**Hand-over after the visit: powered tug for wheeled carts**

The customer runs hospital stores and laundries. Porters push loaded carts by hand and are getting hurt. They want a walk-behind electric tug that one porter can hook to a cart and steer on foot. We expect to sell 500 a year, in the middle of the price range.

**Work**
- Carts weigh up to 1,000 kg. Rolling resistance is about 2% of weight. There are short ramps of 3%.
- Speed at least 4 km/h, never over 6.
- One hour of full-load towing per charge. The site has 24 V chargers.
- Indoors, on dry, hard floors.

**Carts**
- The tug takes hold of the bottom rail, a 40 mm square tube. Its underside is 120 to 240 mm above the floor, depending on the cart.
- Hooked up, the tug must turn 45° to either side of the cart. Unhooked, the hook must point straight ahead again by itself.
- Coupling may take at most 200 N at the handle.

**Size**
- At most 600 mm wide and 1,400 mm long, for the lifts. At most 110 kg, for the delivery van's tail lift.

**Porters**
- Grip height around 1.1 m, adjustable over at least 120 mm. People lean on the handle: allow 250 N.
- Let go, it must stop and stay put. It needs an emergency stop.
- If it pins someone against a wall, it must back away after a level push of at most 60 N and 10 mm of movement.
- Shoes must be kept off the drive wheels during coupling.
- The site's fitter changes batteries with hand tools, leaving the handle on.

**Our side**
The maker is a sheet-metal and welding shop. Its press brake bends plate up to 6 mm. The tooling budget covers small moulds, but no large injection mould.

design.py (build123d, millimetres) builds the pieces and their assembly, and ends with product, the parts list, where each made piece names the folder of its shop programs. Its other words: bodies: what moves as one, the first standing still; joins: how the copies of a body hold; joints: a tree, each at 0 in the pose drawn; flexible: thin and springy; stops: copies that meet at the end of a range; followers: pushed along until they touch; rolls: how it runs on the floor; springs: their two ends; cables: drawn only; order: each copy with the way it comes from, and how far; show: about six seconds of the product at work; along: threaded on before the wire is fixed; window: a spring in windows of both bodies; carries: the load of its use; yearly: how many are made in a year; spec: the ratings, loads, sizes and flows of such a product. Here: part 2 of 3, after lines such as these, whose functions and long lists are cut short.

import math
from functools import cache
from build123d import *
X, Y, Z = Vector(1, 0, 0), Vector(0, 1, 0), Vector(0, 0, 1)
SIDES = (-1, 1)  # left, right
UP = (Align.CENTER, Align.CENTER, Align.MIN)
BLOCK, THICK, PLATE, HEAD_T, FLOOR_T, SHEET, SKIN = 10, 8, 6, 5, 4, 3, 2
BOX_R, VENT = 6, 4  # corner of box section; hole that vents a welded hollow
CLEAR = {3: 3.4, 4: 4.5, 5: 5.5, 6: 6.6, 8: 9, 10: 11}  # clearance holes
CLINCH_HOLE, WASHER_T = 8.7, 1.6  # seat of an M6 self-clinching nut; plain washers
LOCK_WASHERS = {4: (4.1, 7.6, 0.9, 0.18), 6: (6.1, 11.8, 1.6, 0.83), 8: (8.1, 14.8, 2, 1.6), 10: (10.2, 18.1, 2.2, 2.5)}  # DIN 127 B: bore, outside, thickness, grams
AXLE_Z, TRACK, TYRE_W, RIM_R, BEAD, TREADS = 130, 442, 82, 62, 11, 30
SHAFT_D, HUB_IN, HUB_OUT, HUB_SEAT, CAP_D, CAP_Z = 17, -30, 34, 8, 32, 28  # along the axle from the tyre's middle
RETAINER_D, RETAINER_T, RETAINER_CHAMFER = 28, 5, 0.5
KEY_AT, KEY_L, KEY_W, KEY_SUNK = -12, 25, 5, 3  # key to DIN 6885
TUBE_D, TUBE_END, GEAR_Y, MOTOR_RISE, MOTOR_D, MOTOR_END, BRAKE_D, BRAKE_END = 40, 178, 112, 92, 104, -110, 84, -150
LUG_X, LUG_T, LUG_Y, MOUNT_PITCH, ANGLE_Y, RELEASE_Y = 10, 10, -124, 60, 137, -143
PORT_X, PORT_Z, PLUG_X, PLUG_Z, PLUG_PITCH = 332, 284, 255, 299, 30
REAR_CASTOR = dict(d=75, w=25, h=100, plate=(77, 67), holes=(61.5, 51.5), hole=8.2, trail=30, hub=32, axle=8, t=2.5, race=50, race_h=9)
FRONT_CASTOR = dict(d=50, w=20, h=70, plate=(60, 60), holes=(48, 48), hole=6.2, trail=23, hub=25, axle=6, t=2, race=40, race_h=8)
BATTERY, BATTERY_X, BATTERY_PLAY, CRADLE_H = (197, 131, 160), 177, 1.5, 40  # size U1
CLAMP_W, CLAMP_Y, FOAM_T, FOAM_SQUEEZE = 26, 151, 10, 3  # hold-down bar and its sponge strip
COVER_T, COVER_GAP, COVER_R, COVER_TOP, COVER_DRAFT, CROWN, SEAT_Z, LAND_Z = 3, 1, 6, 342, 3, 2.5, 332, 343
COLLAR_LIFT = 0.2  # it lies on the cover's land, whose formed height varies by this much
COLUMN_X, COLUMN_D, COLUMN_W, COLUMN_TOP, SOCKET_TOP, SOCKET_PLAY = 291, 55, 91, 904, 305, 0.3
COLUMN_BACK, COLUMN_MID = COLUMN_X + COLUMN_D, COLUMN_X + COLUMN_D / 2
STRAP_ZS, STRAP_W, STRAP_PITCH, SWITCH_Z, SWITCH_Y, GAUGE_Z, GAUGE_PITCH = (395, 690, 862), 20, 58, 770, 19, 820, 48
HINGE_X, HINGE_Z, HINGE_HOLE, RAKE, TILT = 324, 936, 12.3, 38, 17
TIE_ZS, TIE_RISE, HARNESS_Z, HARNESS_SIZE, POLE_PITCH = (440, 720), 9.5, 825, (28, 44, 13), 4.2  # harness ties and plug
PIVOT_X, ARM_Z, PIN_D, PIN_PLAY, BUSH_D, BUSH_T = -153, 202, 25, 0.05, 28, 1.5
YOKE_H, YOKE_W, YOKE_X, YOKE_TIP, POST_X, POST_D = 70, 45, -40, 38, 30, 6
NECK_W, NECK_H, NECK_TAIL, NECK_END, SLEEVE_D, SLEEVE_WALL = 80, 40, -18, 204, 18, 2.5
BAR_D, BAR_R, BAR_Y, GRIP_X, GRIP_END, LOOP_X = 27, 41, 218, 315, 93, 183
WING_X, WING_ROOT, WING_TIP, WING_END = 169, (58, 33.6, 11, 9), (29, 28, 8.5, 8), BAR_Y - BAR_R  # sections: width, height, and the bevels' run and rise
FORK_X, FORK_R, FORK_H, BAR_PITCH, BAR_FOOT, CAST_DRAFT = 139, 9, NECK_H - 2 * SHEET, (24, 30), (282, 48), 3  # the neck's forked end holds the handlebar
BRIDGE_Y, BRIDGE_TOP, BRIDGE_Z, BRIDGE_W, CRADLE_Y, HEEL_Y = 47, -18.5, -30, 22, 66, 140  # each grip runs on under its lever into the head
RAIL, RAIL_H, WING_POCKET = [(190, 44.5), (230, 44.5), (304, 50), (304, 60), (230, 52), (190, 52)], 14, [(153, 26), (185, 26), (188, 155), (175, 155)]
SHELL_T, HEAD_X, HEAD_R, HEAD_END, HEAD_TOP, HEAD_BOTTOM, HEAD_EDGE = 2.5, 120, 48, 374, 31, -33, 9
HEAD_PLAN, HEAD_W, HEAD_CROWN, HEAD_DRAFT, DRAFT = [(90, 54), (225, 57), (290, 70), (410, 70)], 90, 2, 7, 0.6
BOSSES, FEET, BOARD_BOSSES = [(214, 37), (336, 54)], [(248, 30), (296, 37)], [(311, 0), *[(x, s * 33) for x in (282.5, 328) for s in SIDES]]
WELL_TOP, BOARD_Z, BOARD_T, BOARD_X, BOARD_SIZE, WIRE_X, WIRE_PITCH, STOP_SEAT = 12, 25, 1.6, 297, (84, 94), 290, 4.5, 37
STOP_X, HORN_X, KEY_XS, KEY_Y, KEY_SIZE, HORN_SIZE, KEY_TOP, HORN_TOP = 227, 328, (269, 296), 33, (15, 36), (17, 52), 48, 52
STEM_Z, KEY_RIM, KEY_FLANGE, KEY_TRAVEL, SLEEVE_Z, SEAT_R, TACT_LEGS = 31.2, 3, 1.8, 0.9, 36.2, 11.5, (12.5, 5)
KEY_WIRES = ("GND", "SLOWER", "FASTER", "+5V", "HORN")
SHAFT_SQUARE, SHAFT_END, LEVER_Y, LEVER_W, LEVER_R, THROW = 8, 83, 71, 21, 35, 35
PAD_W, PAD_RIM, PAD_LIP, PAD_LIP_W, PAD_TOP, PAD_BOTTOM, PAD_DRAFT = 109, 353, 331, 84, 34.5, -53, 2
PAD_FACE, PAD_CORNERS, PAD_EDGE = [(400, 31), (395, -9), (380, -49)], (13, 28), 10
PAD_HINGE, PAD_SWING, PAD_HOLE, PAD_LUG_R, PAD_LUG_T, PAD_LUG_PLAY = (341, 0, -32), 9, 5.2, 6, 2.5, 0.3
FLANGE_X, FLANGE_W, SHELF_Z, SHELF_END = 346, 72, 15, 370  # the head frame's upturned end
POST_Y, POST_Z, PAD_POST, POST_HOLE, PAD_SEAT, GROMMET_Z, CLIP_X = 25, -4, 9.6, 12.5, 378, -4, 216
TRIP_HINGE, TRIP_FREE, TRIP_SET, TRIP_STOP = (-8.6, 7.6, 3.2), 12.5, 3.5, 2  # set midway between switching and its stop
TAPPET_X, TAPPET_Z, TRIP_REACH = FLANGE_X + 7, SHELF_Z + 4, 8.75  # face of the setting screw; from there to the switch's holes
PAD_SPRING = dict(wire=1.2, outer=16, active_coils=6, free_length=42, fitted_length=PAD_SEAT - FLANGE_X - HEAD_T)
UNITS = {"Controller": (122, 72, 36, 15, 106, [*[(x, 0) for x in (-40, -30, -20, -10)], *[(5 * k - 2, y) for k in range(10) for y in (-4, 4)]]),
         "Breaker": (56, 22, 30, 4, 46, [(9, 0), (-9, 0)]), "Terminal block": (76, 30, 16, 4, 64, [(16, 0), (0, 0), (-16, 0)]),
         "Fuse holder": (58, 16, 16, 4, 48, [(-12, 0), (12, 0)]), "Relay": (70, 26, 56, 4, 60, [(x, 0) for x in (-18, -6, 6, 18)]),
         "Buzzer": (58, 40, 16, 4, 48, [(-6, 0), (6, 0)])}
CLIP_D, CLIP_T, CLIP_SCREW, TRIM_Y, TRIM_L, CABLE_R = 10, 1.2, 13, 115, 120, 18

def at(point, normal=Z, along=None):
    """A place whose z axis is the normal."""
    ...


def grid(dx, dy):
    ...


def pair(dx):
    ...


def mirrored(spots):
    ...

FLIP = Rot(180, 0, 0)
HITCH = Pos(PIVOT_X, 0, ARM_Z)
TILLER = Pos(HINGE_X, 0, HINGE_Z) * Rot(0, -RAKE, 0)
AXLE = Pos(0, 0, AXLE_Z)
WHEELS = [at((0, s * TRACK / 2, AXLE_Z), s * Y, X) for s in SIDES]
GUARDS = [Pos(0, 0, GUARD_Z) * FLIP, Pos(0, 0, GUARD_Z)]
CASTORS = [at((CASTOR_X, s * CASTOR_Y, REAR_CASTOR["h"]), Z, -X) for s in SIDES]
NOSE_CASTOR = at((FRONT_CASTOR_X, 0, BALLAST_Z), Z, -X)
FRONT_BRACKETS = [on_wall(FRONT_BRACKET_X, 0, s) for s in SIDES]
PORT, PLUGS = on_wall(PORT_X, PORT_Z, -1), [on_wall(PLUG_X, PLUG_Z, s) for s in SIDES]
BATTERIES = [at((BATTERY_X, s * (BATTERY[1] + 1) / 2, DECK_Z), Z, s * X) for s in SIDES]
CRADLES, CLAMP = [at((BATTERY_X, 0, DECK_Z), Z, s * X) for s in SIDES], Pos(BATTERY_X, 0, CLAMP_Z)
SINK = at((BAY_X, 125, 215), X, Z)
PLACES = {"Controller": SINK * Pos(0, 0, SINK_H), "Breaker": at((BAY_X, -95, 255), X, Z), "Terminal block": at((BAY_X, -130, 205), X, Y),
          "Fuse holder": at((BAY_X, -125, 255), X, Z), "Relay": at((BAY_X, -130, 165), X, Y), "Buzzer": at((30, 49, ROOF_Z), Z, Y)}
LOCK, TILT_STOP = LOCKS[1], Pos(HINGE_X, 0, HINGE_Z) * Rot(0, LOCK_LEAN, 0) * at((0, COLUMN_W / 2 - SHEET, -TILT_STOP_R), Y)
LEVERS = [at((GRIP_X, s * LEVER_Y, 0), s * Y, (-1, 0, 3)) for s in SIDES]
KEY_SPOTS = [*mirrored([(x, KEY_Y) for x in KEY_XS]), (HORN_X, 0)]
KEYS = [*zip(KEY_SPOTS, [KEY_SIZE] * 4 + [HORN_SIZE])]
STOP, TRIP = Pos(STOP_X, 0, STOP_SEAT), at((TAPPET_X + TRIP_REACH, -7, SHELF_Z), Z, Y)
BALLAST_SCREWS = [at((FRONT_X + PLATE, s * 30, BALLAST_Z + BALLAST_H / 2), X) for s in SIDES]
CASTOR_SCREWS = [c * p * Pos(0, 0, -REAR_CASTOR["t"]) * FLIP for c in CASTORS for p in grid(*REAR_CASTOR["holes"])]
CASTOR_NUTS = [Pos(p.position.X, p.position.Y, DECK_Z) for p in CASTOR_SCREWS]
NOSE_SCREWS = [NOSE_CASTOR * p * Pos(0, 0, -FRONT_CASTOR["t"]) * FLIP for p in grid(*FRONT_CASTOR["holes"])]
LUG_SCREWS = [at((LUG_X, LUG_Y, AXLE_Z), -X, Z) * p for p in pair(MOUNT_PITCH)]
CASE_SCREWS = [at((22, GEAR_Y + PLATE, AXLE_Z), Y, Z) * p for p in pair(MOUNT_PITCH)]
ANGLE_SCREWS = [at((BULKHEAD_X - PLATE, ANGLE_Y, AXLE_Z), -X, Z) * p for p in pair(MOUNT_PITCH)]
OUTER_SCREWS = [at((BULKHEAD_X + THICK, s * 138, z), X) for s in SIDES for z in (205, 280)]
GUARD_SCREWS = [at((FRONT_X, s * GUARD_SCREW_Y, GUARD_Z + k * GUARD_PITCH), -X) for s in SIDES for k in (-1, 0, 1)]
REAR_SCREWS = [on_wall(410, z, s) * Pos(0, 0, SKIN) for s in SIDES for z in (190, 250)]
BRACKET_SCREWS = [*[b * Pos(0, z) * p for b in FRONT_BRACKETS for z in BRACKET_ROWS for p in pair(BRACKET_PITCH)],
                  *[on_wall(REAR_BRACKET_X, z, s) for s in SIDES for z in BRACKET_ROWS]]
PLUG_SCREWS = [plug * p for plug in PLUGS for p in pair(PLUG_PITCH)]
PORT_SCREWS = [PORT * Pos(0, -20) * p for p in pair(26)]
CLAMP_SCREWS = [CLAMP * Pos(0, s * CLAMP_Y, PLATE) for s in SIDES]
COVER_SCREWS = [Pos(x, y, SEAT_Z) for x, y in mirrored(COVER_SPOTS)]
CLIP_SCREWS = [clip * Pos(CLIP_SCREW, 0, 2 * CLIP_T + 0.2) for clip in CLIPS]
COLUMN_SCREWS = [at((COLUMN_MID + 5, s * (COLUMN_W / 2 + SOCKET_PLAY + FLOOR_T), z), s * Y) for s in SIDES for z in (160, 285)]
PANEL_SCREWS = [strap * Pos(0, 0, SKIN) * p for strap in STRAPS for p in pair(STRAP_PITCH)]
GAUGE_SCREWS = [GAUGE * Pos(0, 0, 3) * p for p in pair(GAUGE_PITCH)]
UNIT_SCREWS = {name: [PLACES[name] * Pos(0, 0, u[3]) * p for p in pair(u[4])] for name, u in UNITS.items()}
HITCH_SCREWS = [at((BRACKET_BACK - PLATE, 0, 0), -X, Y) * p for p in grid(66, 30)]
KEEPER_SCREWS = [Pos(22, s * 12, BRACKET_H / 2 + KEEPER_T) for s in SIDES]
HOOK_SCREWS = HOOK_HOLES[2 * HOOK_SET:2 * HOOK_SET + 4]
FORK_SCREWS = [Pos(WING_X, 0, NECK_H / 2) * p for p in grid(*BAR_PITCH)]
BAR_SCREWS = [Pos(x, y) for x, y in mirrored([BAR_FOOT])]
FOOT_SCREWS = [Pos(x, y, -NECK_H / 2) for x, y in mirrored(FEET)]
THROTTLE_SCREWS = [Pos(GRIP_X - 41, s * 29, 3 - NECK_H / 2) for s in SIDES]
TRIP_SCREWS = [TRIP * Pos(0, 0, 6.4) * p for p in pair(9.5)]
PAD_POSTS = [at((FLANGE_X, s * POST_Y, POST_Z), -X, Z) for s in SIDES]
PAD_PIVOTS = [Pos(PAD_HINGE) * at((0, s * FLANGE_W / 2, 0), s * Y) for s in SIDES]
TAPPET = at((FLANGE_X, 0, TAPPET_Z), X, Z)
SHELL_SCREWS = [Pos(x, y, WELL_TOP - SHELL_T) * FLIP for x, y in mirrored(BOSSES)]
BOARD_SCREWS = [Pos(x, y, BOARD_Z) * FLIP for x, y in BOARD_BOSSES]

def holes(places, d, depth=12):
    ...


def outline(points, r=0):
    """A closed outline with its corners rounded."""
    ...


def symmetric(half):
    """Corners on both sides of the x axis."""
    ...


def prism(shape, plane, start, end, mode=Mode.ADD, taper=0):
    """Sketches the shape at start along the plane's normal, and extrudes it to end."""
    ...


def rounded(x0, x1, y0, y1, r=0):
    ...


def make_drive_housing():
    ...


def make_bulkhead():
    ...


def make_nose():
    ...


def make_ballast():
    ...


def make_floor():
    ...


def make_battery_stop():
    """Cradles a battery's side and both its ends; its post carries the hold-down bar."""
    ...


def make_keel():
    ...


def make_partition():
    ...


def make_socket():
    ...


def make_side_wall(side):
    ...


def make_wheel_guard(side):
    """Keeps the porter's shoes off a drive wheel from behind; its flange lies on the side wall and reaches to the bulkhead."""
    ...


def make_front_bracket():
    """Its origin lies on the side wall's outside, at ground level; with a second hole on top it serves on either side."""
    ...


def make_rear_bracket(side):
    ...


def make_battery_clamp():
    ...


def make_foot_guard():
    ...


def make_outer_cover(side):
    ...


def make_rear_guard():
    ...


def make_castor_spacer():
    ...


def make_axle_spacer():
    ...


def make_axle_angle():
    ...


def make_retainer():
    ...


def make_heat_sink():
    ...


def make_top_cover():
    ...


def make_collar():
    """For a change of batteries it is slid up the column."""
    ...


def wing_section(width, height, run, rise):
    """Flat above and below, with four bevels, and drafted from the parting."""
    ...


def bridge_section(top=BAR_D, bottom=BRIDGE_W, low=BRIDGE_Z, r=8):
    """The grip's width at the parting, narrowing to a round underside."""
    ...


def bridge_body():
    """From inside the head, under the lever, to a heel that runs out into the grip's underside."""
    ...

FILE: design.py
def handlebar_casting():
    root = Pos(WING_X, (WING_ROOT[1] - FORK_H) / 2) * wing_section(*WING_ROOT)
    with BuildPart() as bar:
        with BuildSketch(Plane.XZ.offset(-NECK_W / 2)):
            add(root)
        for y, shrink in ((WING_END - 4, 1), (WING_END, 0.85)):
            with BuildSketch(Plane.XZ.offset(-y)), Locations((LOOP_X, 0)):
                add(wing_section(*[shrink * size for size in WING_TIP]))
        loft(ruled=True)
        prism(root, Plane.XZ, -NECK_W / 2, 0)
        with BuildLine():
            FilletPolyline((GRIP_X, GRIP_END - 2), (GRIP_X, BAR_Y), (LOOP_X, BAR_Y), (LOOP_X, WING_END - 6), radius=BAR_R)
        with BuildSketch(Plane.XZ.offset(2 - GRIP_END)), Locations((GRIP_X, 0)):
            Circle(BAR_D / 2)
        sweep()
        add(bridge_body())
        prism(outline(RAIL), Plane.XY, 0, -RAIL_H, taper=CAST_DRAFT)  # rail and foot
        with BuildSketch(), Locations(BAR_FOOT):
            Circle(9)
        extrude(amount=-NECK_H / 2, taper=CAST_DRAFT)
        slot = outline([(CRADLE_Y, BRIDGE_TOP), (GRIP_END, BRIDGE_TOP), (GRIP_END + 1, BAR_D), (CRADLE_Y - 2, BAR_D)], 1.5)  # room for the lever
        prism(slot, Plane.YZ, GRIP_X - BAR_D, GRIP_X + BAR_D, Mode.SUBTRACT)
        prism(Pos(GRIP_X, 0) * outline([(-8, -8.5), (8, -8.5), (9, 9), (-9, 9)], 7), Plane.XZ, -CRADLE_Y - 2, 0, Mode.SUBTRACT)  # and for its hub
        with BuildPart(mode=Mode.SUBTRACT) as pocket:  # the wing is cored from below
            prism(outline(WING_POCKET, 5.5), Plane.XY, -FORK_H / 2 - 1, 6, taper=CAST_DRAFT)
            fillet(pocket.edges().group_by(Axis.Z)[-1], 3)
        mirror(about=Plane.XZ)
        prism(outline([(-8.5, -NECK_H - 5), (8.5, -NECK_H - 5), (7, -5), (-7, -5)], 4), Plane.YZ, FORK_X - 1, NECK_END, Mode.SUBTRACT)  # the harness's way
    return bar.part


def make_handlebar():
    """Both loops in one casting, each closed through its wing, grip, bridge and rail. Its middle is clamped in the neck's fork, and its feet are screwed to the head frame."""
    with BuildPart() as bar:
        add(handlebar_casting())
        holes(FORK_SCREWS + BAR_SCREWS, CLEAR[6], NECK_H)
    return bar.part


# ---------------------------------------------------------------- Mouldings of the head

def head_profile():
    """From the side: a wedge with a round end."""
    centre = Vector(HEAD_END - HEAD_R, 0)
    with BuildSketch() as profile:
        with BuildLine():
            nose = Polyline((HEAD_X + 2, HEAD_TOP), (HEAD_X, 0), (HEAD_X + 2, HEAD_BOTTOM))
            ends = []
            for corner, s in ((nose @ 0, 1), (nose @ 1, -1)):
                ray = corner - centre
                ends.append(centre + ray.normalized().rotate(Axis.Z, -s * math.degrees(math.acos(HEAD_R / ray.length))) * HEAD_R)
                Line(corner, ends[-1])
            ThreePointArc(ends[0], (HEAD_END, 0), ends[1])
        make_face()
        fillet(profile.vertices().filter_by(lambda v: v.X < HEAD_X + 5), 16)
    return profile.sketch


@cache
def head_body(side, wall=0):
    """The outside of the upper (1) or lower (-1) shell, or with a wall the room in it: a ridged band between flared flanks."""
    with BuildPart() as band:
        with BuildSketch(Plane.XZ):
            add(head_profile())
            if wall:
                offset(amount=-wall)
        extrude(amount=HEAD_W, taper=HEAD_CROWN)
        mirror(about=Plane.XZ)
    with BuildPart() as flanks:
        with BuildSketch(Plane.XY.offset(-HEAD_W)) as plan:
            add(outline(symmetric(HEAD_PLAN)))
            fillet(plan.vertices().filter_by(lambda v: HEAD_X < v.X < HEAD_END), 150)
            offset(amount=HEAD_W * math.tan(math.radians(HEAD_DRAFT)) - wall)
        extrude(amount=2 * HEAD_W, taper=HEAD_DRAFT)
    with BuildPart() as body:
        add(flanks.part if side > 0 else FLIP * flanks.part)
        add(band.part, mode=Mode.INTERSECT)
        flank = body.faces().filter_by(lambda f: abs(f.normal_at().Y) > 0.8)
        fillet([e for e in flank.edges() if sum(e in f.edges() for f in flank) == 1], HEAD_EDGE - wall)
        split(bisect_by=Plane.XY, keep=Keep.TOP if side > 0 else Keep.BOTTOM)
    return body.part


def notch(width, top, bottom, radii, ridge=0):
    """An opening across the parting, with draft to both sides; the radii are those of its lower and upper corners."""
    side = [(width / 2, bottom), (width / 2 + 0.5, 0), (width / 2, top - ridge)]
    with BuildSketch() as opening:
        add(outline([*side, *[(0, top)] * bool(ridge), *[(-x, y) for x, y in reversed(side)]]))
        for s, r in zip(SIDES, radii):
            fillet(opening.vertices().filter_by(lambda v: abs(v.X) > 1 and s * v.Y > 1), r)
    return opening.sketch


def open_shell():
    """Cuts the ways for neck, wings, lever hubs and pad."""
    prism(notch(NECK_W + 1, NECK_H / 2 + 0.5, -NECK_H / 2 - 0.5, (BOX_R, BOX_R)), Plane.YZ, HEAD_X - 1, HEAD_X + 14, Mode.SUBTRACT)
    prism(Pos(WING_X + 1.2, 0) * wing_section(WING_ROOT[0] - 0.5, FORK_H + 1, *WING_ROOT[2:]), Plane.XZ, -LEVER_Y, LEVER_Y, Mode.SUBTRACT)
    prism(notch(PAD_W, PAD_TOP + 2.5, PAD_HINGE[2] - PAD_LUG_R - 2, (2, PAD_EDGE), HEAD_CROWN), Plane.YZ, PAD_RIM - 6, HEAD_END + 1, Mode.SUBTRACT)
    holes([at((GRIP_X, 0, 0), Y)], 15, LEVER_Y)


def boss(x, y, start, end, d, mode=Mode.ADD, pilot=0):
    """A drafted post or core pin, d across at its free end, start; with a pilot it is cored from there."""
    length = abs(end - start)
    spread = length * math.tan(math.radians(DRAFT))
    with BuildPart() as post, Locations(at((x, y, start), (end - start) * Z)):
        Cone(d / 2, d / 2 + spread, length, align=UP)
        if pilot:
            Cone(pilot / 2, pilot / 2 - spread, length, align=UP, mode=Mode.SUBTRACT)
    add(post.part, mode=mode)


def oblong(x, y, size, grow=0):
    with BuildSketch() as slot, Locations((x, y)):
        SlotOverall(size[1] + grow, size[0] + grow, rotation=90)
    return slot.sketch


def sink_panels(wall=0):
    """Two shallow label panels; the wall follows them."""
    with BuildPart() as panels:
        for start, end, half in ((164, 176, 26), (340, 352, 17)):
            prism(rounded(start - wall, end + wall, -half - wall, half + wall, 3 + wall), Plane.XY, 20, 60)
        add(Pos(0, 0, -1.5) * head_body(1, wall), mode=Mode.SUBTRACT)
    add(panels.part, mode=Mode.SUBTRACT)

def make_upper_shell():
    with BuildPart() as room:
        add(head_body(1, SHELL_T))
        sink_panels(SHELL_T)
        for x, y in mirrored(BOSSES):
            boss(x, y, WELL_TOP, 60, 6.6, Mode.SUBTRACT, 2.8)
        for x, y in BOARD_BOSSES:
            boss(x, y, BOARD_Z + BOARD_T, 60, 5.6, Mode.SUBTRACT, 2.3)
        boss(STOP_X, 0, STOP_SEAT - 2, 60, 28, Mode.SUBTRACT)
        for x, half in ((BOSSES[0][0], BOSSES[0][1] - 2.5), (STOP_X + 13, HEAD_W)):  # ribs that take a blow on the emergency stop
            prism(rounded(x - 0.7, x + 0.7, -half, half), Plane.XY, 26, 60, Mode.SUBTRACT, -DRAFT)
        for (x, y), size in KEYS:  # sleeves that guide the keys and keep them in
            prism(oblong(x, y, size, 4.2), Plane.XY, SLEEVE_Z, 60, Mode.SUBTRACT, -DRAFT)
    with BuildPart() as shell:
        add(head_body(1))
        add(room.part, mode=Mode.SUBTRACT)
        open_shell()
        with Locations(STOP):  # flat seat and 16.2 hole for the emergency stop
            Cone(SEAT_R, SEAT_R + 6, 6, align=UP, mode=Mode.SUBTRACT)
            Hole(8.1)
        for (x, y), size in KEYS:
            prism(oblong(x, y, size, 1.2), Plane.XY, 32, 52, Mode.SUBTRACT, 1)
        sink_panels()
    return shell.part


def make_lower_shell():
    with BuildPart() as posts:
        for x, y in mirrored(FEET):
            boss(x, y, -NECK_H / 2 - HEAD_T, -60, 7, pilot=2.8)
        for x, y in mirrored(BOSSES):
            boss(x, y, 0, -60, 12)
        add(head_body(-1, 1), mode=Mode.INTERSECT)
    with BuildPart() as shell:
        add(head_body(-1))
        add(head_body(-1, SHELL_T), mode=Mode.SUBTRACT)
        open_shell()
        prism(bridge_section(BAR_D + 2, BRIDGE_W + 2, BRIDGE_Z - 1, 9), Plane.XZ, -LEVER_Y, LEVER_Y, Mode.SUBTRACT)
        for opening in (pad_lip(0.5), rounded(PAD_RIM - 2, HEAD_END + 9, -PAD_W / 2, PAD_W / 2, 2)):  # the pad wraps under the end
            prism(opening, Plane.XY, -HEAD_R - 1, PAD_HINGE[2], Mode.SUBTRACT, -1)
        add(posts.part)
        for x, y in mirrored(BOSSES):  # wells for the shell screws
            boss(x, y, WELL_TOP, 0, 11.7)
            boss(x, y, WELL_TOP - SHELL_T, -60, 7.6, Mode.SUBTRACT)
        holes(SHELL_SCREWS, 4, 4)
    return shell.part

@cache
def pad_body(wall=0):
    """The pad's outside, or with a wall its hollow: a bowed face that rolls under the head's round end. The head's ridge runs on over it."""
    with BuildPart() as band:
        with BuildSketch(Plane.XZ) as side:
            with BuildLine():
                ThreePointArc(*PAD_FACE)
                Polyline(PAD_FACE[-1], (PAD_LIP - 10, PAD_BOTTOM - 1), (PAD_LIP - 10, PAD_TOP + 1), PAD_FACE[0])
            make_face()
            for corner, r in zip(PAD_FACE[::2], PAD_CORNERS):
                fillet(side.vertices().sort_by_distance(corner)[0], r)
            if wall:
                offset(amount=-wall)
        extrude(amount=PAD_W / 2 + 1, taper=HEAD_CROWN)
        mirror(about=Plane.XZ)
    with BuildPart() as body:
        prism(rounded(wall - PAD_W / 2, PAD_W / 2 - wall, -HEAD_W, HEAD_W), Plane.YZ, PAD_LIP, PAD_FACE[0][0], taper=PAD_DRAFT)
        add(band.part, mode=Mode.INTERSECT)
        cheeks = body.faces().filter_by(lambda f: abs(f.normal_at().Y) > 0.8)
        fillet(cheeks.edges().filter_by(lambda e: e.center().X > PAD_LIP + 1), PAD_EDGE - wall)
    return body.part


def pad_lip(grow=0):
    """From below: the pad's underside runs on forward, between the wells of the shell screws."""
    return outline(symmetric([(PAD_LIP - 2 * grow, PAD_LIP_W / 2 + grow), (HEAD_END, PAD_LIP_W / 2 + 3 + grow)]), 5 + grow)


def pad_moulding():
    x, _, z = PAD_HINGE
    inside, back = FLANGE_W / 2 + PAD_LUG_PLAY, PAD_FACE[0][0]
    with BuildPart() as webs:
        for s in SIDES:
            prism(rounded(s * inside, s * (inside + PAD_LUG_T), z - 20, z + 20), Plane.YZ, x - PAD_LUG_R, back, taper=-DRAFT)
    with BuildPart() as inner:
        with BuildSketch(Plane.XZ):  # hinge lugs
            with BuildLine():
                eye = CenterArc((x, z), PAD_LUG_R, 100, 169)
                Polyline(eye @ 1, (back, z - PAD_LUG_R - 1), (back, z + 16), eye @ 0)
            make_face()
        extrude(amount=FLANGE_W, both=True)
        add(webs.part, mode=Mode.INTERSECT)
        with BuildPart():  # ribs that meet the shelf at the end of the stroke
            for y in (-POST_Y, POST_Y):
                prism(rounded(y - 0.75, y + 0.75, SHELF_Z - HEAD_T - 3, HEAD_R), Plane.YZ, SHELF_END, back, taper=-DRAFT)
            split(bisect_by=Plane(Pos(PAD_HINGE) * Rot(0, PAD_SWING, 0) * at((SHELF_END - x, 0, 0), X)))
        for place in PAD_POSTS:
            with Locations(place * FLIP):
                Cone(PAD_POST / 2, PAD_POST / 2 + 0.6, 56, align=UP)
            for start, reach in ((PAD_SEAT - 10, 6.2), (PAD_SEAT, 8.5)):  # crossed ribs that guide and seat the spring
                for wide, high in ((reach, 1), (1, reach)):
                    prism(Pos(place.position.Y, POST_Z) * rounded(-wide, wide, -high, high), Plane.YZ, start, back, taper=-DRAFT)
            with Locations(place * FLIP):
                Cone(2, 1.45, 56, align=UP, mode=Mode.SUBTRACT)
        add(pad_body(1), mode=Mode.INTERSECT)
    with BuildPart() as pad:
        add(pad_body())
        add(pad_body(SHELL_T), mode=Mode.SUBTRACT)
        with BuildSketch(Plane.XY.offset(PAD_BOTTOM - 1)):
            add(rounded(PAD_LIP - 1, PAD_RIM, -PAD_W, PAD_W))
            add(pad_lip(), mode=Mode.SUBTRACT)
        extrude(amount=PAD_HINGE[2] - PAD_BOTTOM, mode=Mode.SUBTRACT)
        prism(rounded(PAD_LIP - 1, PAD_RIM, -PAD_W, PAD_W), Plane.XY, PAD_HINGE[2] - 2, HEAD_R, Mode.SUBTRACT)
        add(inner.part)
    return pad.part


def make_safety_pad():
    """Hinged below and ahead of its face, so that a level push swings it in as well as one along the neck."""
    with BuildPart() as pad:
        add(pad_moulding())
        holes(PAD_PIVOTS, PAD_HOLE)
    return pad.part


def lever_body(wall=0):
    with BuildPart() as body:
        with BuildSketch() as fan:
            Circle(LEVER_R - wall)
            add(outline(symmetric([(-16 + wall, 8 - wall / 2), (LEVER_R, 46 - 1.25 * wall)])), mode=Mode.INTERSECT)
            fillet(fan.vertices(), 7 - wall)
        extrude(amount=LEVER_W - wall, taper=6)
        fillet(body.edges().group_by(Axis.Z)[-1], 3.5 - wall)
        with Locations((0, 0, LEVER_W + 20)), PolarLocations(LEVER_R + 13, 2, -28, 112):  # a hollow for the thumb each way
            Sphere(30 + wall, mode=Mode.SUBTRACT)
    return body.part


def make_thumb_lever():
    seat = SHAFT_END - LEVER_Y
    with BuildPart() as lever:
        add(lever_body())
        add(lever_body(SHELL_T), mode=Mode.SUBTRACT)
        boss(0, 0, -6, LEVER_W - 1, 14)
        prism(rounded(*[s * (SHAFT_SQUARE + 0.4) / 2 for s in SIDES * 2]), Plane.XY, -6, seat, Mode.SUBTRACT, DRAFT)  # snug at its floor
        boss(0, 0, seat + SHELL_T, LEVER_W, 9, Mode.SUBTRACT)
        Hole(CLEAR[4] / 2)
    return lever.part


def key_body(size, top, wall=0):
    with BuildPart() as body:
        prism(oblong(0, 0, size, -2 * wall), Plane.XY, KEY_RIM, top - STEM_Z - wall, taper=1)
        fillet(body.edges().group_by(Axis.Z)[-1], 2.5 - wall)
    return body.part


def make_key(size, top):
    """A cap that is pressed on a tactile switch's 3.8 square head; its flange keeps it under the shell, and four feet land on the board before the switch bottoms."""
    with BuildPart() as key:
        add(key_body(size, top))
        prism(oblong(0, 0, size, 2 * KEY_FLANGE), Plane.XY, KEY_RIM, KEY_RIM + 1.2)
        add(key_body(size, top, 1.5), mode=Mode.SUBTRACT)
        boss(0, 0, 0, top - STEM_Z - 1, 7, pilot=3.6)
        prism(rounded(-1.88, 1.88, -1.88, 1.88), Plane.XY, 0, 2.7, Mode.SUBTRACT)
        for foot in grid(size[0] + 0.3, size[1] - size[0]):
            boss(foot.position.X, foot.position.Y, BOARD_Z + BOARD_T + KEY_TRAVEL - STEM_Z, KEY_RIM, 2.2)
    return key.part


def make_key_board():
    with BuildPart() as board:
        with BuildSketch():
            Rectangle(*BOARD_SIZE)
            with Locations(*[(x - BOARD_X, y) for x, y in BOARD_BOSSES]):
                Circle(1.6, mode=Mode.SUBTRACT)
            for x, y in KEY_SPOTS:
                with Locations((x - BOARD_X, y)), GridLocations(*TACT_LEGS, 2, 2):
                    Circle(0.65, mode=Mode.SUBTRACT)
            with Locations((WIRE_X - BOARD_X, 0)), GridLocations(0, WIRE_PITCH, 1, len(KEY_WIRES)):
                Circle(0.425, mode=Mode.SUBTRACT)
        extrude(amount=BOARD_T)
    return board.part


def make_pad_spring():
    with BuildPart() as spring:
        Cylinder(PAD_SPRING["outer"] / 2, PAD_SPRING["fitted_length"], align=UP)
        Hole(PAD_SPRING["outer"] / 2 - PAD_SPRING["wire"])
    return spring.part


# ---------------------------------------------------------------- Bought units

def rod(d, start, end, place=Pos(), mode=Mode.ADD):
    """A cylinder along the place's z axis."""
    with Locations(place * Pos(0, 0, (start + end) / 2)):
        Cylinder(d / 2, abs(end - start), mode=mode)


def make_rod(d, start, end, bore=0):
    with BuildPart() as part:
        rod(d, start, end)
        if bore:
            Hole(bore / 2)
    return part.part


def make_transaxle_case():
    axle = at((0, 0, 0), Y)
    with BuildPart() as case:
        with BuildSketch(Plane.XZ.offset(-GEAR_Y)):
            Circle(56)
            add(rounded(-48, 48, 0, MOTOR_RISE + 48, 46))
        extrude(amount=GEAR_Y - 35)
        prism(rounded(-52, 52, MOTOR_RISE - 52, MOTOR_RISE + 52, 8), Plane.XZ, -35, -25)  # motor flange
        rod(TUBE_D, -TUBE_END, TUBE_END, axle)
        prism(rounded(LUG_Y - 12, LUG_Y + 12, -42, 42, 5), Plane.YZ, LUG_X, LUG_X + LUG_T)
        holes([AXLE.inverse() * p for p in LUG_SCREWS], CLEAR[8])
        holes([AXLE.inverse() * p for p in CASE_SCREWS], 8, 24)
        for s in SIDES:
            rod(SHAFT_D + 0.1, s * (TUBE_END - 60), s * TUBE_END, axle, Mode.SUBTRACT)
    return case.part


def make_transaxle_motor():
    axis = at((0, 0, MOTOR_RISE), Y)
    with BuildPart() as motor:
        rod(MOTOR_D, MOTOR_END, 25, axis)
        rod(BRAKE_D, BRAKE_END, MOTOR_END, axis)
        fillet(motor.edges().sort_by(Axis.Y)[0], 4)
        with BuildSketch(Plane.XZ.offset(-RELEASE_Y - 2)):  # slot for the release lever
            add(rounded(-BRAKE_D, 8, MOTOR_RISE - 24, MOTOR_RISE + 8))
        extrude(amount=4, mode=Mode.SUBTRACT)
        rod(8, BRAKE_END + 1, MOTOR_END, axis)
        for x in (-24, -8, 8, 24):  # motor and brake terminals
            rod(5, 30, MOTOR_D / 2 + 3, Pos(x, MOTOR_END + 5, MOTOR_RISE))
    return motor.part


def make_release_lever():
    with BuildPart() as lever:
        prism(rounded(-62, 7, -7, 7, 6), Plane.XZ, -1.8, 1.8)
        prism(rounded(-64, -44, -12, 1.8, 5), Plane.XY, -1.8, 1.8)  # thumb plate
        holes([at((0, 0, 0), Y)], 8.1)
    return lever.part


def make_half_shaft():
    inner, end = TUBE_END - TRACK / 2, HUB_SEAT - 0.5
    with BuildPart() as shaft:
        rod(SHAFT_D - 0.02, inner - 59.8, end)
        rod(26, inner + 0.2, HUB_IN)
        with BuildSketch(Plane.YZ.offset(SHAFT_D / 2 - KEY_SUNK)), Locations((0, KEY_AT)):
            SlotOverall(KEY_L, KEY_W, rotation=90)
        extrude(amount=KEY_W, mode=Mode.SUBTRACT)
        holes([Pos(0, 0, end)], 8, 24)
    return shaft.part


def make_shaft_key():
    with BuildPart() as key:
        with BuildSketch():
            SlotOverall(KEY_L, KEY_W)
        extrude(amount=KEY_W)
    return key.part


def make_tyre():
    with BuildPart() as tyre:
        with BuildSketch(Plane.XZ) as section:
            add(rounded(RIM_R, AXLE_Z, -TYRE_W / 2, TYRE_W / 2))
            fillet(section.vertices().group_by(Axis.X)[-1], 28)
            chamfer(section.vertices().group_by(Axis.X)[0], 5)
            add(rounded(RIM_R - BEAD, RIM_R, HUB_IN + 3, HUB_OUT - 3))
            with Locations((AXLE_Z, -9), (AXLE_Z, 9)):
                Rectangle(5, 2.5, mode=Mode.SUBTRACT)
        revolve(axis=Axis.Z)
        with BuildPart(mode=Mode.PRIVATE) as grooves:
            for s in SIDES:
                prism(outline([(s * y, s * z) for y, z in ((-3.5, 12), (3.5, 12), (12, 36), (5, 36))]), Plane.YZ, AXLE_Z - 8, AXLE_Z + 1)
        with PolarLocations(0, TREADS, 180 / TREADS):
            add(grooves.part, mode=Mode.SUBTRACT)
    return tyre.part


def make_hub():
    with BuildPart() as hub:
        rod(2 * (RIM_R - BEAD), HUB_IN, HUB_OUT)
        rod(2 * RIM_R, HUB_IN, HUB_IN + 3)
        rod(2 * RIM_R, HUB_OUT - 3, HUB_OUT)
        rod(96, 16, HUB_OUT, mode=Mode.SUBTRACT)
        rod(CAP_D + 8, 16, CAP_Z)
        with Locations((0, 0, 16)), PolarLocations(35, 3, 30):  # bolts that join the rim's halves
            Cylinder(7, 8, align=UP)
            Hole(3, 8)
        with BuildSketch(Plane.XY.offset(16)):
            for angle in (90, 210, 330):
                SlotArc(CenterArc((0, 0), 35, angle - 22, 44), 16)
        extrude(amount=-14, mode=Mode.SUBTRACT)
        rod(CAP_D, HUB_SEAT, CAP_Z, mode=Mode.SUBTRACT)
        rod(CAP_D + 1.2, CAP_Z - 9, CAP_Z - 6, mode=Mode.SUBTRACT)  # groove for the cap's barb
        Hole(SHAFT_D / 2)
        prism(rounded(0, SHAFT_D / 2 + 2.3, -KEY_W / 2, KEY_W / 2), Plane.XY, HUB_IN, HUB_SEAT, Mode.SUBTRACT)
    return hub.part


def make_hub_cap():
    with BuildPart() as cap:
        rod(CAP_D + 6, 0, 3)
        fillet(cap.edges().sort_by(Axis.Z)[-1], 2)
        rod(CAP_D - 0.1, -6.1, 0)
        with Locations((0, 0, -8.6)):
            Cone(CAP_D / 2 - 0.4, CAP_D / 2 + 0.45, 2.5, align=UP)
        rod(CAP_D - 2.4, -9, 1, mode=Mode.SUBTRACT)
        with Locations((0, 0, -5)), PolarLocations(CAP_D / 2, 8):
            Box(6, 2, 10, mode=Mode.SUBTRACT)
    return cap.part


def make_castor_plate(plate, holes, hole, axle, t, race, race_h, **_):
    with BuildPart() as top:
        with BuildSketch():
            RectangleRounded(*plate, 2.5 * t)
            with GridLocations(*holes, 2, 2):
                Circle(hole / 2, mode=Mode.SUBTRACT)
        extrude(amount=-t)
        rod(0.9 * race, -t - 0.45 * race_h, -t)
        rod(axle + 2, -2 * t - race_h - 0.2, -t)  # king pin, riveted under the fork
        rod(1.6 * axle + 2, -2 * t - race_h - 2.2, -2 * t - race_h - 0.2)
    return top.part


def make_castor_fork(d, h, trail, hub, axle, t, race, race_h, **_):
    top, centre = -t - race_h, at((-trail, 0, d / 2 - h), Y)
    with BuildPart() as fork:
        with BuildSketch(Plane.XZ):
            add(outline([(race / 2, top), (-race / 2, top), (-trail - 1.4 * axle, d / 2 - h - 1.3 * axle), (1.3 * axle - trail, d / 2 - h - 1.3 * axle), (race / 2, top - race_h)], 3))
        extrude(amount=hub / 2 + t, both=True)
        prism(rounded(-d, d, -hub / 2, hub / 2), Plane.XY, -h, top - t, Mode.SUBTRACT)
        rod(race, top, top + race_h / 2)
        Hole(axle / 2 + 1.1)
        rod(axle, -hub / 2 - t, hub / 2 + t, centre)
        for s in SIDES:
            rod(1.7 * axle, s * (hub / 2 + t), s * (hub / 2 + t + 0.65 * axle), centre)
    return fork.part


def make_castor_wheel(d, w, h, trail, hub, axle, **_):
    centre = at((-trail, 0, d / 2 - h), Y)
    with BuildPart() as wheel:
        rod(d, -w / 2, w / 2, centre)
        fillet(wheel.edges().filter_by(GeomType.CIRCLE), 0.16 * w)
        for s in SIDES:
            rod(0.66 * d, s * 0.2 * w, s * w, centre, Mode.SUBTRACT)
        rod(1.8 * axle + 4, 0.2 - hub / 2, hub / 2 - 0.2, centre)
        holes([centre], axle + 0.2, hub)
    return wheel.part


def make_bush():
    with BuildPart() as bush:
        rod(BUSH_D, -10, 0)
        rod(35, 0, BUSH_T)
        Hole(PIN_D / 2)
    return bush.part


def make_spring_post():
    with BuildPart() as post:
        Cylinder(POST_D / 2, YOKE_H)
        chamfer(post.edges().filter_by(GeomType.CIRCLE), 0.6)
        Hole(POST_D / 2 - 1.2)
        Box(POST_D, 0.7, YOKE_H, align=(Align.MIN, Align.CENTER, Align.CENTER), mode=Mode.SUBTRACT)
    return post.part


def make_battery():
    with BuildPart() as battery:
        Box(*BATTERY, align=UP)
        fillet(battery.edges().filter_by(Axis.Z), 6)
        for place in pair(160):
            rod(12, BATTERY[2], BATTERY[2] + 15, Pos(0, 45) * place)
    return battery.part


def make_battery_strip():
    """At its free thickness, under the hold-down bar."""
    with BuildPart() as strip:
        prism(rounded(-12.5, 12.5, -125, 125), Plane.XY, -FOAM_T, 0)
    return strip.part


def make_unit(name):
    """A case with two screw ears and a row of terminals on top."""
    length, width, height, ear, pitch, terminals = UNITS[name]
    with BuildPart() as unit:
        prism(rounded(-length / 2, length / 2, -width / 2, width / 2, 4), Plane.XY, 0, ear)
        prism(rounded(6 - pitch / 2, pitch / 2 - 6, -width / 2, width / 2, 3), Plane.XY, ear, height)
        for x, y in terminals:
            rod(2.5 if y else 6, height, height + 5, Pos(x, y))
        if name == "Terminal block":  # the link joins both minus poles
            prism(rounded(terminals[2][0] - 5, terminals[1][0] + 5, -5, 5, 2), Plane.XY, height, height + 1.5)
        holes(pair(pitch), CLEAR[4], height)
    return unit.part


def make_connector(screws, d, low):  # a battery's plug and socket pull apart, and are drawn as one block
    """A power connector that is screwed behind the side wall."""
    with BuildPart() as connector:
        prism(rounded(-21, 21, low, 14 if low < -15 else 8, 3), Plane.XY, -SHEET - 24, -SHEET)
        for place in pair(16):
            rod(6, -SHEET - 30, -SHEET - 24, place)
            if low < -15:  # the charger's plug goes in here
                prism(place * rounded(-6.5, 6.5, -8, 8, 2), Plane.XY, -20, 0, Mode.SUBTRACT)
        if low < -15:
            rod(3, -SHEET - 30, -SHEET - 24, Pos(0, -12))  # contact that bars driving while charging
        holes(screws, d, 14)
    return connector.part


def make_harness_plug():  # plug, socket and holder are drawn as one block
    with BuildPart() as plug:
        Box(*HARNESS_SIZE, align=UP)
        prism(rounded(-2.5, 2.5, -8, 8), Plane.XY, HARNESS_SIZE[2], HARNESS_SIZE[2] + 3)  # latch
    return plug.part


def make_gauge():
    with BuildPart() as gauge:
        prism(rounded(-29, 29, -15, 15, 3), Plane.XY, 0, 3)
        prism(rounded(-18, 18, -12, 12, 1), Plane.XY, -25, 0)
        prism(rounded(-16, 16, -5, 5), Plane.XY, 2.5, 3, Mode.SUBTRACT)
        for place in pair(16):
            rod(3, -30, -25, place)
        holes(pair(GAUGE_PITCH), CLEAR[3])
    return gauge.part


def make_switch_head(face):
    with BuildPart() as head:
        rod(30, 0, 9)
        chamfer(head.edges().sort_by(Axis.Z)[-1], 1.5)
        rod(22, -16, 0)
        prism(rounded(-1.5, 1.5, 10.3, 12.7), Plane.XY, -1.6, 0)  # lug that sits in the hole's notch
        rod(face + 0.3, 2, 9, mode=Mode.SUBTRACT)
        rod(16, -16, -2, mode=Mode.SUBTRACT)
        prism(rounded(-2, 2, -12, 12), Plane.XY, -16, -13, Mode.SUBTRACT)  # locates the contact block
    return head.part


def make_switch_lock():
    with BuildPart() as lock:
        rod(19, 2, 10.5)
        prism(rounded(-4, 4, 9, 30), Plane.YZ, -1, 1)
        prism(rounded(-12, 12, 22, 42, 7), Plane.YZ, -1, 1)
        holes([at((0, 0, 37), X)], 5)
    return lock.part.rotate(Axis.Z, 45)


def make_selector_handle():
    with BuildPart() as handle:
        rod(23, 2, 9.5)
        prism(rounded(-4, 4, -13, 14, 3.5), Plane.XY, 9.3, 25, taper=3)
    return handle.part.rotate(Axis.Z, 45)


def make_switch_contacts():
    with BuildPart() as block:
        prism(rounded(-15, 15, -17, 17), Plane.XY, -20, -12)
        rod(22.1, -16, -12, mode=Mode.SUBTRACT)
        prism(rounded(-1.98, 1.98, -12, 12), Plane.XY, -16, -13.2)
        prism(rounded(-4.9, 4.9, -20, 20), Plane.XY, -45, -20)
        holes([Pos(0, s * 15, -45) for s in SIDES], 6.6, 2)
    return block.part


def make_stop_body():
    with BuildPart() as body:
        rod(20, 0, 5)
        rod(16, -9.5, 0)
        rod(13.4, 0, 5, mode=Mode.SUBTRACT)
    return body.part

def make_stop_head():
    with BuildPart() as head:
        rod(30, 13, 27)
        fillet(head.edges().sort_by(Axis.Z)[-1], 7)
        rod(13.1, 4.2, 13)
    return head.part


def make_stop_contacts():
    with BuildPart() as contacts:
        prism(rounded(-10, 10, -10, 10, 2), Plane.XY, -15.5, -9.5)
        prism(rounded(-8.6, 8.6, -8.9, 8.9), Plane.XY, -28, -15.5)
        with Locations((0, 0, -31)), GridLocations(8.8, 13.3, 2, 2):
            Box(2.8, 0.5, 6)
    return contacts.part


def make_throttle_case():
    low = -NECK_H / 2
    with BuildPart() as case:
        prism(rounded(GRIP_X - 49, GRIP_X + 14, -22, 22, 3), Plane.XY, low, -low)
        for place in THROTTLE_SCREWS:
            prism(Pos(place.position.X, place.position.Y) * rounded(-7, 7, -9, 9, 3), Plane.XY, low, place.position.Z)
        for y in (-8, 0, 8):
            rod(3, 0, 5, at((GRIP_X - 49, y, 8), -X))
        holes([at((GRIP_X, 0, 0), Y)], 12.1, 30)
        holes(THROTTLE_SCREWS, CLEAR[4])
    return case.part


def make_throttle_shaft():
    with BuildPart() as shaft:
        Box(SHAFT_SQUARE, SHAFT_SQUARE, 2 * SHAFT_END)
        rod(12, -23, 23)
        for s in SIDES:
            rod(16, s * 22.1, s * 24)
            holes([Pos(0, 0, s * SHAFT_END)], 4, 13)
    return shaft.part


def make_trip_case():
    with BuildPart() as case:
        prism(rounded(-9.9, 9.9, -2.9, 7.3), Plane.XY, 0, 6.4)
        holes(pair(9.5), 2.35)
        prism(rounded(-3.95, -1.05, 4.5, 8), Plane.XY, 2.15, 4.25, Mode.SUBTRACT)  # guides the plunger
        rod(1.3, -1.9, 1.9, Pos(TRIP_HINGE), Mode.SUBTRACT)
    return case.part


def make_trip_lever():
    """At rest."""
    with BuildPart() as lever:
        with Locations(Location(TRIP_HINGE, (0, 0, TRIP_FREE))):
            Cylinder(0.6, 3.6)
            Box(16, 0.3, 3.6, align=(Align.MIN, Align.CENTER, Align.CENTER))
        rod(2, 6.3, 8.85, at((-2.5, 0, 3.2), Y))  # plunger
    return lever.part


def make_trip_terminals():
    with BuildPart() as tabs:
        for x in (-8, 0.8, 8):
            prism(rounded(x - 0.25, x + 0.25, -9.3, -2.9), Plane.XY, 1.6, 4.8)
        holes([at((0, -7.1, 3.2), X)], 1.6)
    return tabs.part


def make_tact_body():
    with BuildPart() as body:
        Box(12, 12, 3.5, align=UP)
        rod(7, 1.2, 3.5, mode=Mode.SUBTRACT)
        for place in grid(*TACT_LEGS):
            rod(1, -3.5, 2, place)
        with Locations((0, 0, 1.5)), GridLocations(12, 5, 2, 2):
            Box(1, 0.8, 0.6)
    return body.part


def make_tact_button():
    with BuildPart() as button:
        rod(6.8, 2.5, 4.3)
        prism(rounded(-1.9, 1.9, -1.9, 1.9), Plane.XY, 4.3, 7.3)
    return button.part


def make_pad_pivot():
    with BuildPart() as screw:
        for d, start, end in ((4, -8, -2), (3, -2, 0), (5, 0, 6), (9, 6, 10)):  # thread, neck, shoulder, head
            rod(d, start, end)
        with BuildSketch(Plane.XY.offset(10)):
            RegularPolygon(1.25, 6, major_radius=False)
        extrude(amount=-2, mode=Mode.SUBTRACT)
    return screw.part

def make_grommet():
    with BuildPart() as grommet:
        rod(25, 0, 2)
        rod(25, -SHEET - 2, -SHEET)
        fillet(grommet.edges().filter_by(GeomType.CIRCLE), 0.8)
        rod(20, -SHEET, 0)
        Hole(7.5)
    return grommet.part


def make_cable_clip():
    with BuildPart() as clip:
        loop = at((0, 0, CLIP_D / 2 + CLIP_T), Y)
        rod(CLIP_D + 2 * CLIP_T, -5, 5, loop)
        prism(rounded(0, CLIP_SCREW + 5, -5, 5), Plane.XY, 0, 2 * CLIP_T + 0.2)
        fillet(clip.edges().filter_by(Axis.Z).group_by(Axis.X)[-1], 4)
        holes([loop], CLIP_D)
        prism(rounded(0, CLIP_SCREW + 6, CLIP_T, CLIP_T + 0.2), Plane.XZ, -6, 6, Mode.SUBTRACT)
        holes([Pos(CLIP_SCREW, 0)], 4.4)
    return clip.part


def make_cable_tie():
    with BuildPart() as tie:
        Box(19, 19, 3, align=UP)
        rod(14, -1.25, 1.25, at((0, 0, TIE_RISE), Y))
        holes([at((0, 0, TIE_RISE), Y)], 12)
    return tie.part


def make_edge_trim():
    with BuildPart() as trim:
        prism(rounded(-FLOOR_T / 2 - 1.5, FLOOR_T / 2 + 1.5, -9, 2, 1.2), Plane.XZ, -TRIM_L / 2, TRIM_L / 2)
        prism(rounded(0.15 - FLOOR_T / 2, FLOOR_T / 2 - 0.15, -9, 0), Plane.XZ, -TRIM_L, TRIM_L, Mode.SUBTRACT)
    return trim.part


HEADS = {"ISO4762": {2: (3.8, 2), 4: (7, 4), 5: (8.5, 5), 6: (10, 6), 8: (13, 8), 10: (16, 10), 12: (18, 12)},
         "ISO7380": {3: (5.7, 1.65), 4: (7.6, 2.2), 6: (10.5, 3.3)}, "ISO7045": {3: (5.6, 2.4), 4: (8, 3.1)},
         "TAPPING": {2.9: (5.5, 2.4), 3.5: (6.6, 2.9), 4.8: (9.1, 3.9)}, "ISO4017": {3: (5.5, 2), 6: (10, 4)}, "ISO4032": {3: (5.5, 2.4)}, "DIN6923": {8: (13, 8)}, "CLINCH": {6: (11, 4)},
         "ISO10511": {3: (5.5, 2.4), 12: (18, 10.8)}, "ISO7089": {6: (12, WASHER_T), 8: (16, WASHER_T), 12: (24, 2.5)}, "DIN127": {d: size[1:3] for d, size in LOCK_WASHERS.items()}}
BORES = {"ISO7089 M6": 6.4, "ISO7089 M8": 8.4, "ISO7089 M12": 13, **{f"DIN127 M{d}": 1.1 * d for d in LOCK_WASHERS}}


@cache
def make_fastener(name):
    """A screw, nut or washer by its standard name."""
    kind, size = name.split()
    d, length = (*map(float, size.lstrip("M").split("x")), 0)[:2]
    across, height = HEADS[kind][d]
    with BuildPart() as part:
        if kind in ("ISO4017", "ISO4032", "DIN6923", "ISO10511"):
            with BuildSketch():
                RegularPolygon(across / 2, 6, major_radius=False)
            extrude(amount=height)
        else:
            rod(across, 0, height)
        if kind == "ISO10511":  # collar with the locking ring
            rod(0.94 * across, height, max(4, 1.2 * d))
            chamfer(part.edges().sort_by(Axis.Z)[-1], 0.1 * d)
        if kind == "DIN6923":  # flange; its teeth are left off
            rod(17.9, 0, 1.2)
        if kind == "CLINCH":
            rod(CLINCH_HOLE, -0.9, 0)
        if kind == "DIN127":
            prism(rounded(0, across, -0.25, 0.25), Plane.XY, 0, height, Mode.SUBTRACT)
        if not length:
            Hole(BORES.get(name, d) / 2)
            return part.part
        if kind != "ISO4017":
            fillet(part.edges().sort_by(Axis.Z)[-1], height * (0.1 if kind == "ISO4762" else 0.6))
            with BuildSketch(Plane.XY.offset(height)):
                RegularPolygon(across / 4, 6)
            extrude(amount=-height / 2, mode=Mode.SUBTRACT)
        rod(d, -length, 0)
    return part.part


def within(place, places, lift=0):
    return [place * p * Pos(0, 0, lift) for p in places]


def behind(screws, grip):
    """The places of the screws' nuts."""
    return [p * Pos(0, 0, -grip) * FLIP for p in screws]


def locked(name, screw, places):
    """Screws, each with a spring washer under its head."""
    d = int(screw.split("M")[1].split("x")[0])
    return {name + " washer": (f"DIN127 M{d}", places), name + " screw": (screw, within(Pos(), places, LOCK_WASHERS[d][2]))}


HINGE_SIDES = [at((HINGE_X, 0, HINGE_Z), s * Y) for s in SIDES]
FASTENERS = {  # screws with a short grip have spring washers or serrated nuts; those in tapped steel also take thread glue, which is not drawn
    **locked("Ballast", "ISO4762 M10x25", BALLAST_SCREWS), **locked("Nose castor", "ISO4762 M6x12", NOSE_SCREWS),
    "Castor screw": ("ISO4762 M8x40", CASTOR_SCREWS), "Castor nut": ("DIN6923 M8", CASTOR_NUTS),
    "Lug screw": ("ISO4762 M8x60", LUG_SCREWS), **locked("Case", "ISO4762 M8x20", CASE_SCREWS), **locked("Angle", "ISO4762 M8x16", ANGLE_SCREWS),
    **locked("Wheel", "ISO4762 M8x20", within(Pos(), WHEELS, HUB_SEAT + RETAINER_T)),
    "Outer cover screw": ("ISO4762 M6x16", OUTER_SCREWS), "Outer cover nut": ("CLINCH M6", behind(OUTER_SCREWS, THICK + SHEET)),
    "Guard screw": ("ISO4762 M6x12", GUARD_SCREWS),
    **locked("Rear guard", "ISO7380 M6x12", REAR_SCREWS), "Rear guard nut": ("CLINCH M6", behind(REAR_SCREWS, SKIN + SHEET)),
    **locked("Bracket", "ISO7380 M4x8", BRACKET_SCREWS), "Plug screw": ("ISO7380 M4x12", PLUG_SCREWS), "Port screw": ("ISO7380 M3x10", PORT_SCREWS),
    "Clamp washer": ("ISO7089 M6", CLAMP_SCREWS), "Clamp screw": ("ISO4762 M6x20", within(Pos(), CLAMP_SCREWS, WASHER_T)),
    "Clamp nut": ("CLINCH M6", behind(CLAMP_SCREWS, PLATE + SHEET)),
    "Cover washer": ("ISO7089 M6", COVER_SCREWS), "Cover screw": ("ISO4762 M6x16", within(Pos(), COVER_SCREWS, WASHER_T)),
    "Cover nut": ("CLINCH M6", behind(COVER_SCREWS, COVER_T + FLOOR_T)),
    "Column screw": ("ISO4762 M8x16", COLUMN_SCREWS), "Column nut": ("DIN6923 M8", behind(COLUMN_SCREWS, FLOOR_T + SOCKET_PLAY + SHEET)),
    **locked("Panel", "ISO7380 M4x8", PANEL_SCREWS), "Gauge screw": ("ISO7045 M3x10", GAUGE_SCREWS), "Gauge nut": ("ISO10511 M3", behind(GAUGE_SCREWS, 3 + SKIN)),
    "Controller screw": ("ISO4762 M4x35", UNIT_SCREWS["Controller"]),
    "Unit screw": ("ISO7045 M4x8", [p for name in list(UNITS)[1:] for p in UNIT_SCREWS[name]]),
    "Lead clip screw": ("ISO7045 M4x8", CLIP_SCREWS[:1]), "Harness clip screw": ("ISO7045 M4x8", CLIP_SCREWS[1:]),
    "Hinge washer": ("ISO7089 M12", within(Pos(), HINGE_SIDES, NECK_W / 2)),
    "Hinge bolt": ("ISO4762 M12x110", within(Pos(), HINGE_SIDES[:1], COLUMN_W / 2)), "Hinge nut": ("ISO10511 M12", within(Pos(), HINGE_SIDES[1:], COLUMN_W / 2)),
    "Tilt washer": ("ISO7089 M8", [LOCK]), "Tilt lock washer": ("DIN127 M8", within(Pos(), [LOCK], WASHER_T)),
    "Tilt screw": ("ISO4762 M8x16", within(Pos(), [LOCK], WASHER_T + LOCK_WASHERS[8][2])), "Tilt stop": ("ISO4762 M5x8", [TILT_STOP]),
    **locked("Hitch", "ISO4762 M8x25", within(HITCH, HITCH_SCREWS)), **locked("Keeper", "ISO4017 M6x12", within(HITCH, KEEPER_SCREWS)),
    **locked("Hook", "ISO4762 M8x16", within(HITCH, HOOK_SCREWS)),
    "Fork screw": ("ISO4762 M6x45", within(TILLER, FORK_SCREWS)), "Handlebar screw": ("ISO4762 M6x25", within(TILLER, BAR_SCREWS)),
    "Foot screw": ("TAPPING 3.5x16", within(TILLER, FOOT_SCREWS)), "Shell screw": ("TAPPING 3.5x16", within(TILLER, SHELL_SCREWS)),
    "Board screw": ("TAPPING 2.9x9.5", within(TILLER, BOARD_SCREWS)), "Throttle screw": ("ISO7045 M4x8", within(TILLER, THROTTLE_SCREWS)),
    "Trip screw": ("ISO4762 M2x10", within(TILLER, TRIP_SCREWS)), "Lever screw": ("ISO7045 M4x12", within(TILLER, LEVERS, SHAFT_END - LEVER_Y + SHELL_T)),
    "Pad screw": ("TAPPING 4.8x13", within(TILLER, PAD_POSTS, SKIN)),
    # turned out until the switch clicks and 0.8 of a turn more, then locked; it takes up 2.5 either way
    "Setting screw": ("ISO4017 M3x10", within(TILLER, [TAPPET], TAPPET_X - FLANGE_X - HEADS["ISO4017"][3][1])), "Setting nut": ("ISO4032 M3", [TILLER * TAPPET]),
}


def copies(piece, places):
    return [place * piece for place in places]


def fitted(name):
    return copies(make_fastener(FASTENERS[name][0]), FASTENERS[name][1])


if __name__ == "__main__":
    assembly = Compound(children=[
        Pos() * make_drive_housing(),  # Drive housing-1
        Pos() * make_bulkhead(),  # Bulkhead-1
        Pos() * make_nose(),  # Nose-1
        Pos() * make_ballast(),  # Ballast-1
        Pos() * make_floor(),  # Floor-1
        *copies(make_battery_stop(), CRADLES),  # Battery stop
        Pos() * make_keel(),  # Keel-1
        Pos() * make_partition(),  # Partition-1
        Pos() * make_socket(),  # Column socket-1
        Pos() * make_side_wall(-1),  # Left wall-1
        Pos() * make_side_wall(1),  # Right wall-1
        Pos() * make_wheel_guard(-1),  # Left wheel guard-1
        Pos() * make_wheel_guard(1),  # Right wheel guard-1
        *copies(make_front_bracket(), FRONT_BRACKETS),  # Front bracket
        Pos() * make_rear_bracket(-1),  # Left rear bracket-1
        Pos() * make_rear_bracket(1),  # Right rear bracket-1
        *copies(make_foot_guard(), GUARDS),  # Foot guard
        Pos() * make_outer_cover(-1),  # Left outer cover-1
        Pos() * make_outer_cover(1),  # Right outer cover-1
        Pos() * make_rear_guard(),  # Rear guard-1
        Pos() * make_top_cover(),  # Top cover-1
        Pos(COLUMN_MID, 0, LAND_Z + COLLAR_LIFT) * make_collar(),  # Collar-1
        *copies(make_castor_spacer(), CASTORS),  # Castor spacer
        *copies(make_castor_plate(**REAR_CASTOR), CASTORS),  # Castor plate
        *copies(make_castor_fork(**REAR_CASTOR), CASTORS),  # Castor fork
        *copies(make_castor_wheel(**REAR_CASTOR), CASTORS),  # Castor wheel
        NOSE_CASTOR * make_castor_plate(**FRONT_CASTOR),  # Nose castor plate-1
        NOSE_CASTOR * make_castor_fork(**FRONT_CASTOR),  # Nose castor fork-1
        NOSE_CASTOR * make_castor_wheel(**FRONT_CASTOR),  # Nose castor wheel-1
        AXLE * make_transaxle_case(),  # Transaxle case-1
        AXLE * make_transaxle_motor(),  # Transaxle motor-1
        Pos(0, RELEASE_Y, AXLE_Z + MOTOR_RISE) * make_release_lever(),  # Brake release-1
        *copies(make_half_shaft(), WHEELS),  # Half shaft
        at((LUG_X + LUG_T, LUG_Y, AXLE_Z), X, Z) * make_axle_spacer(),  # Axle spacer-1
        Pos() * make_axle_angle(),  # Axle angle-1
        *copies(make_shaft_key(), [w * at((SHAFT_D / 2 - KEY_SUNK, 0, KEY_AT), X, Z) for w in WHEELS]),  # Shaft key
        *copies(make_tyre(), WHEELS),  # Tyre
        *copies(make_hub(), WHEELS),  # Hub
        *copies(make_retainer(), within(Pos(), WHEELS, HUB_SEAT)),  # Retainer
        *copies(make_hub_cap(), within(Pos(), WHEELS, CAP_Z)),  # Hub cap
        *copies(make_battery(), BATTERIES),  # Battery
        CLAMP * make_battery_clamp(),  # Battery clamp-1
        CLAMP * make_battery_strip(),  # Battery strip-1
        *copies(make_connector(pair(PLUG_PITCH), 4, -8), PLUGS),  # Battery plug
        PORT * make_connector(within(PORT.inverse(), PORT_SCREWS), 3, -26),  # Charge socket-1
        SINK * make_heat_sink(),  # Heat sink-1

        PLACES["Controller"] * make_unit("Controller"),  # Controller-1
        PLACES["Breaker"] * make_unit("Breaker"),  # Breaker-1
        PLACES["Terminal block"] * make_unit("Terminal block"),  # Terminal block-1
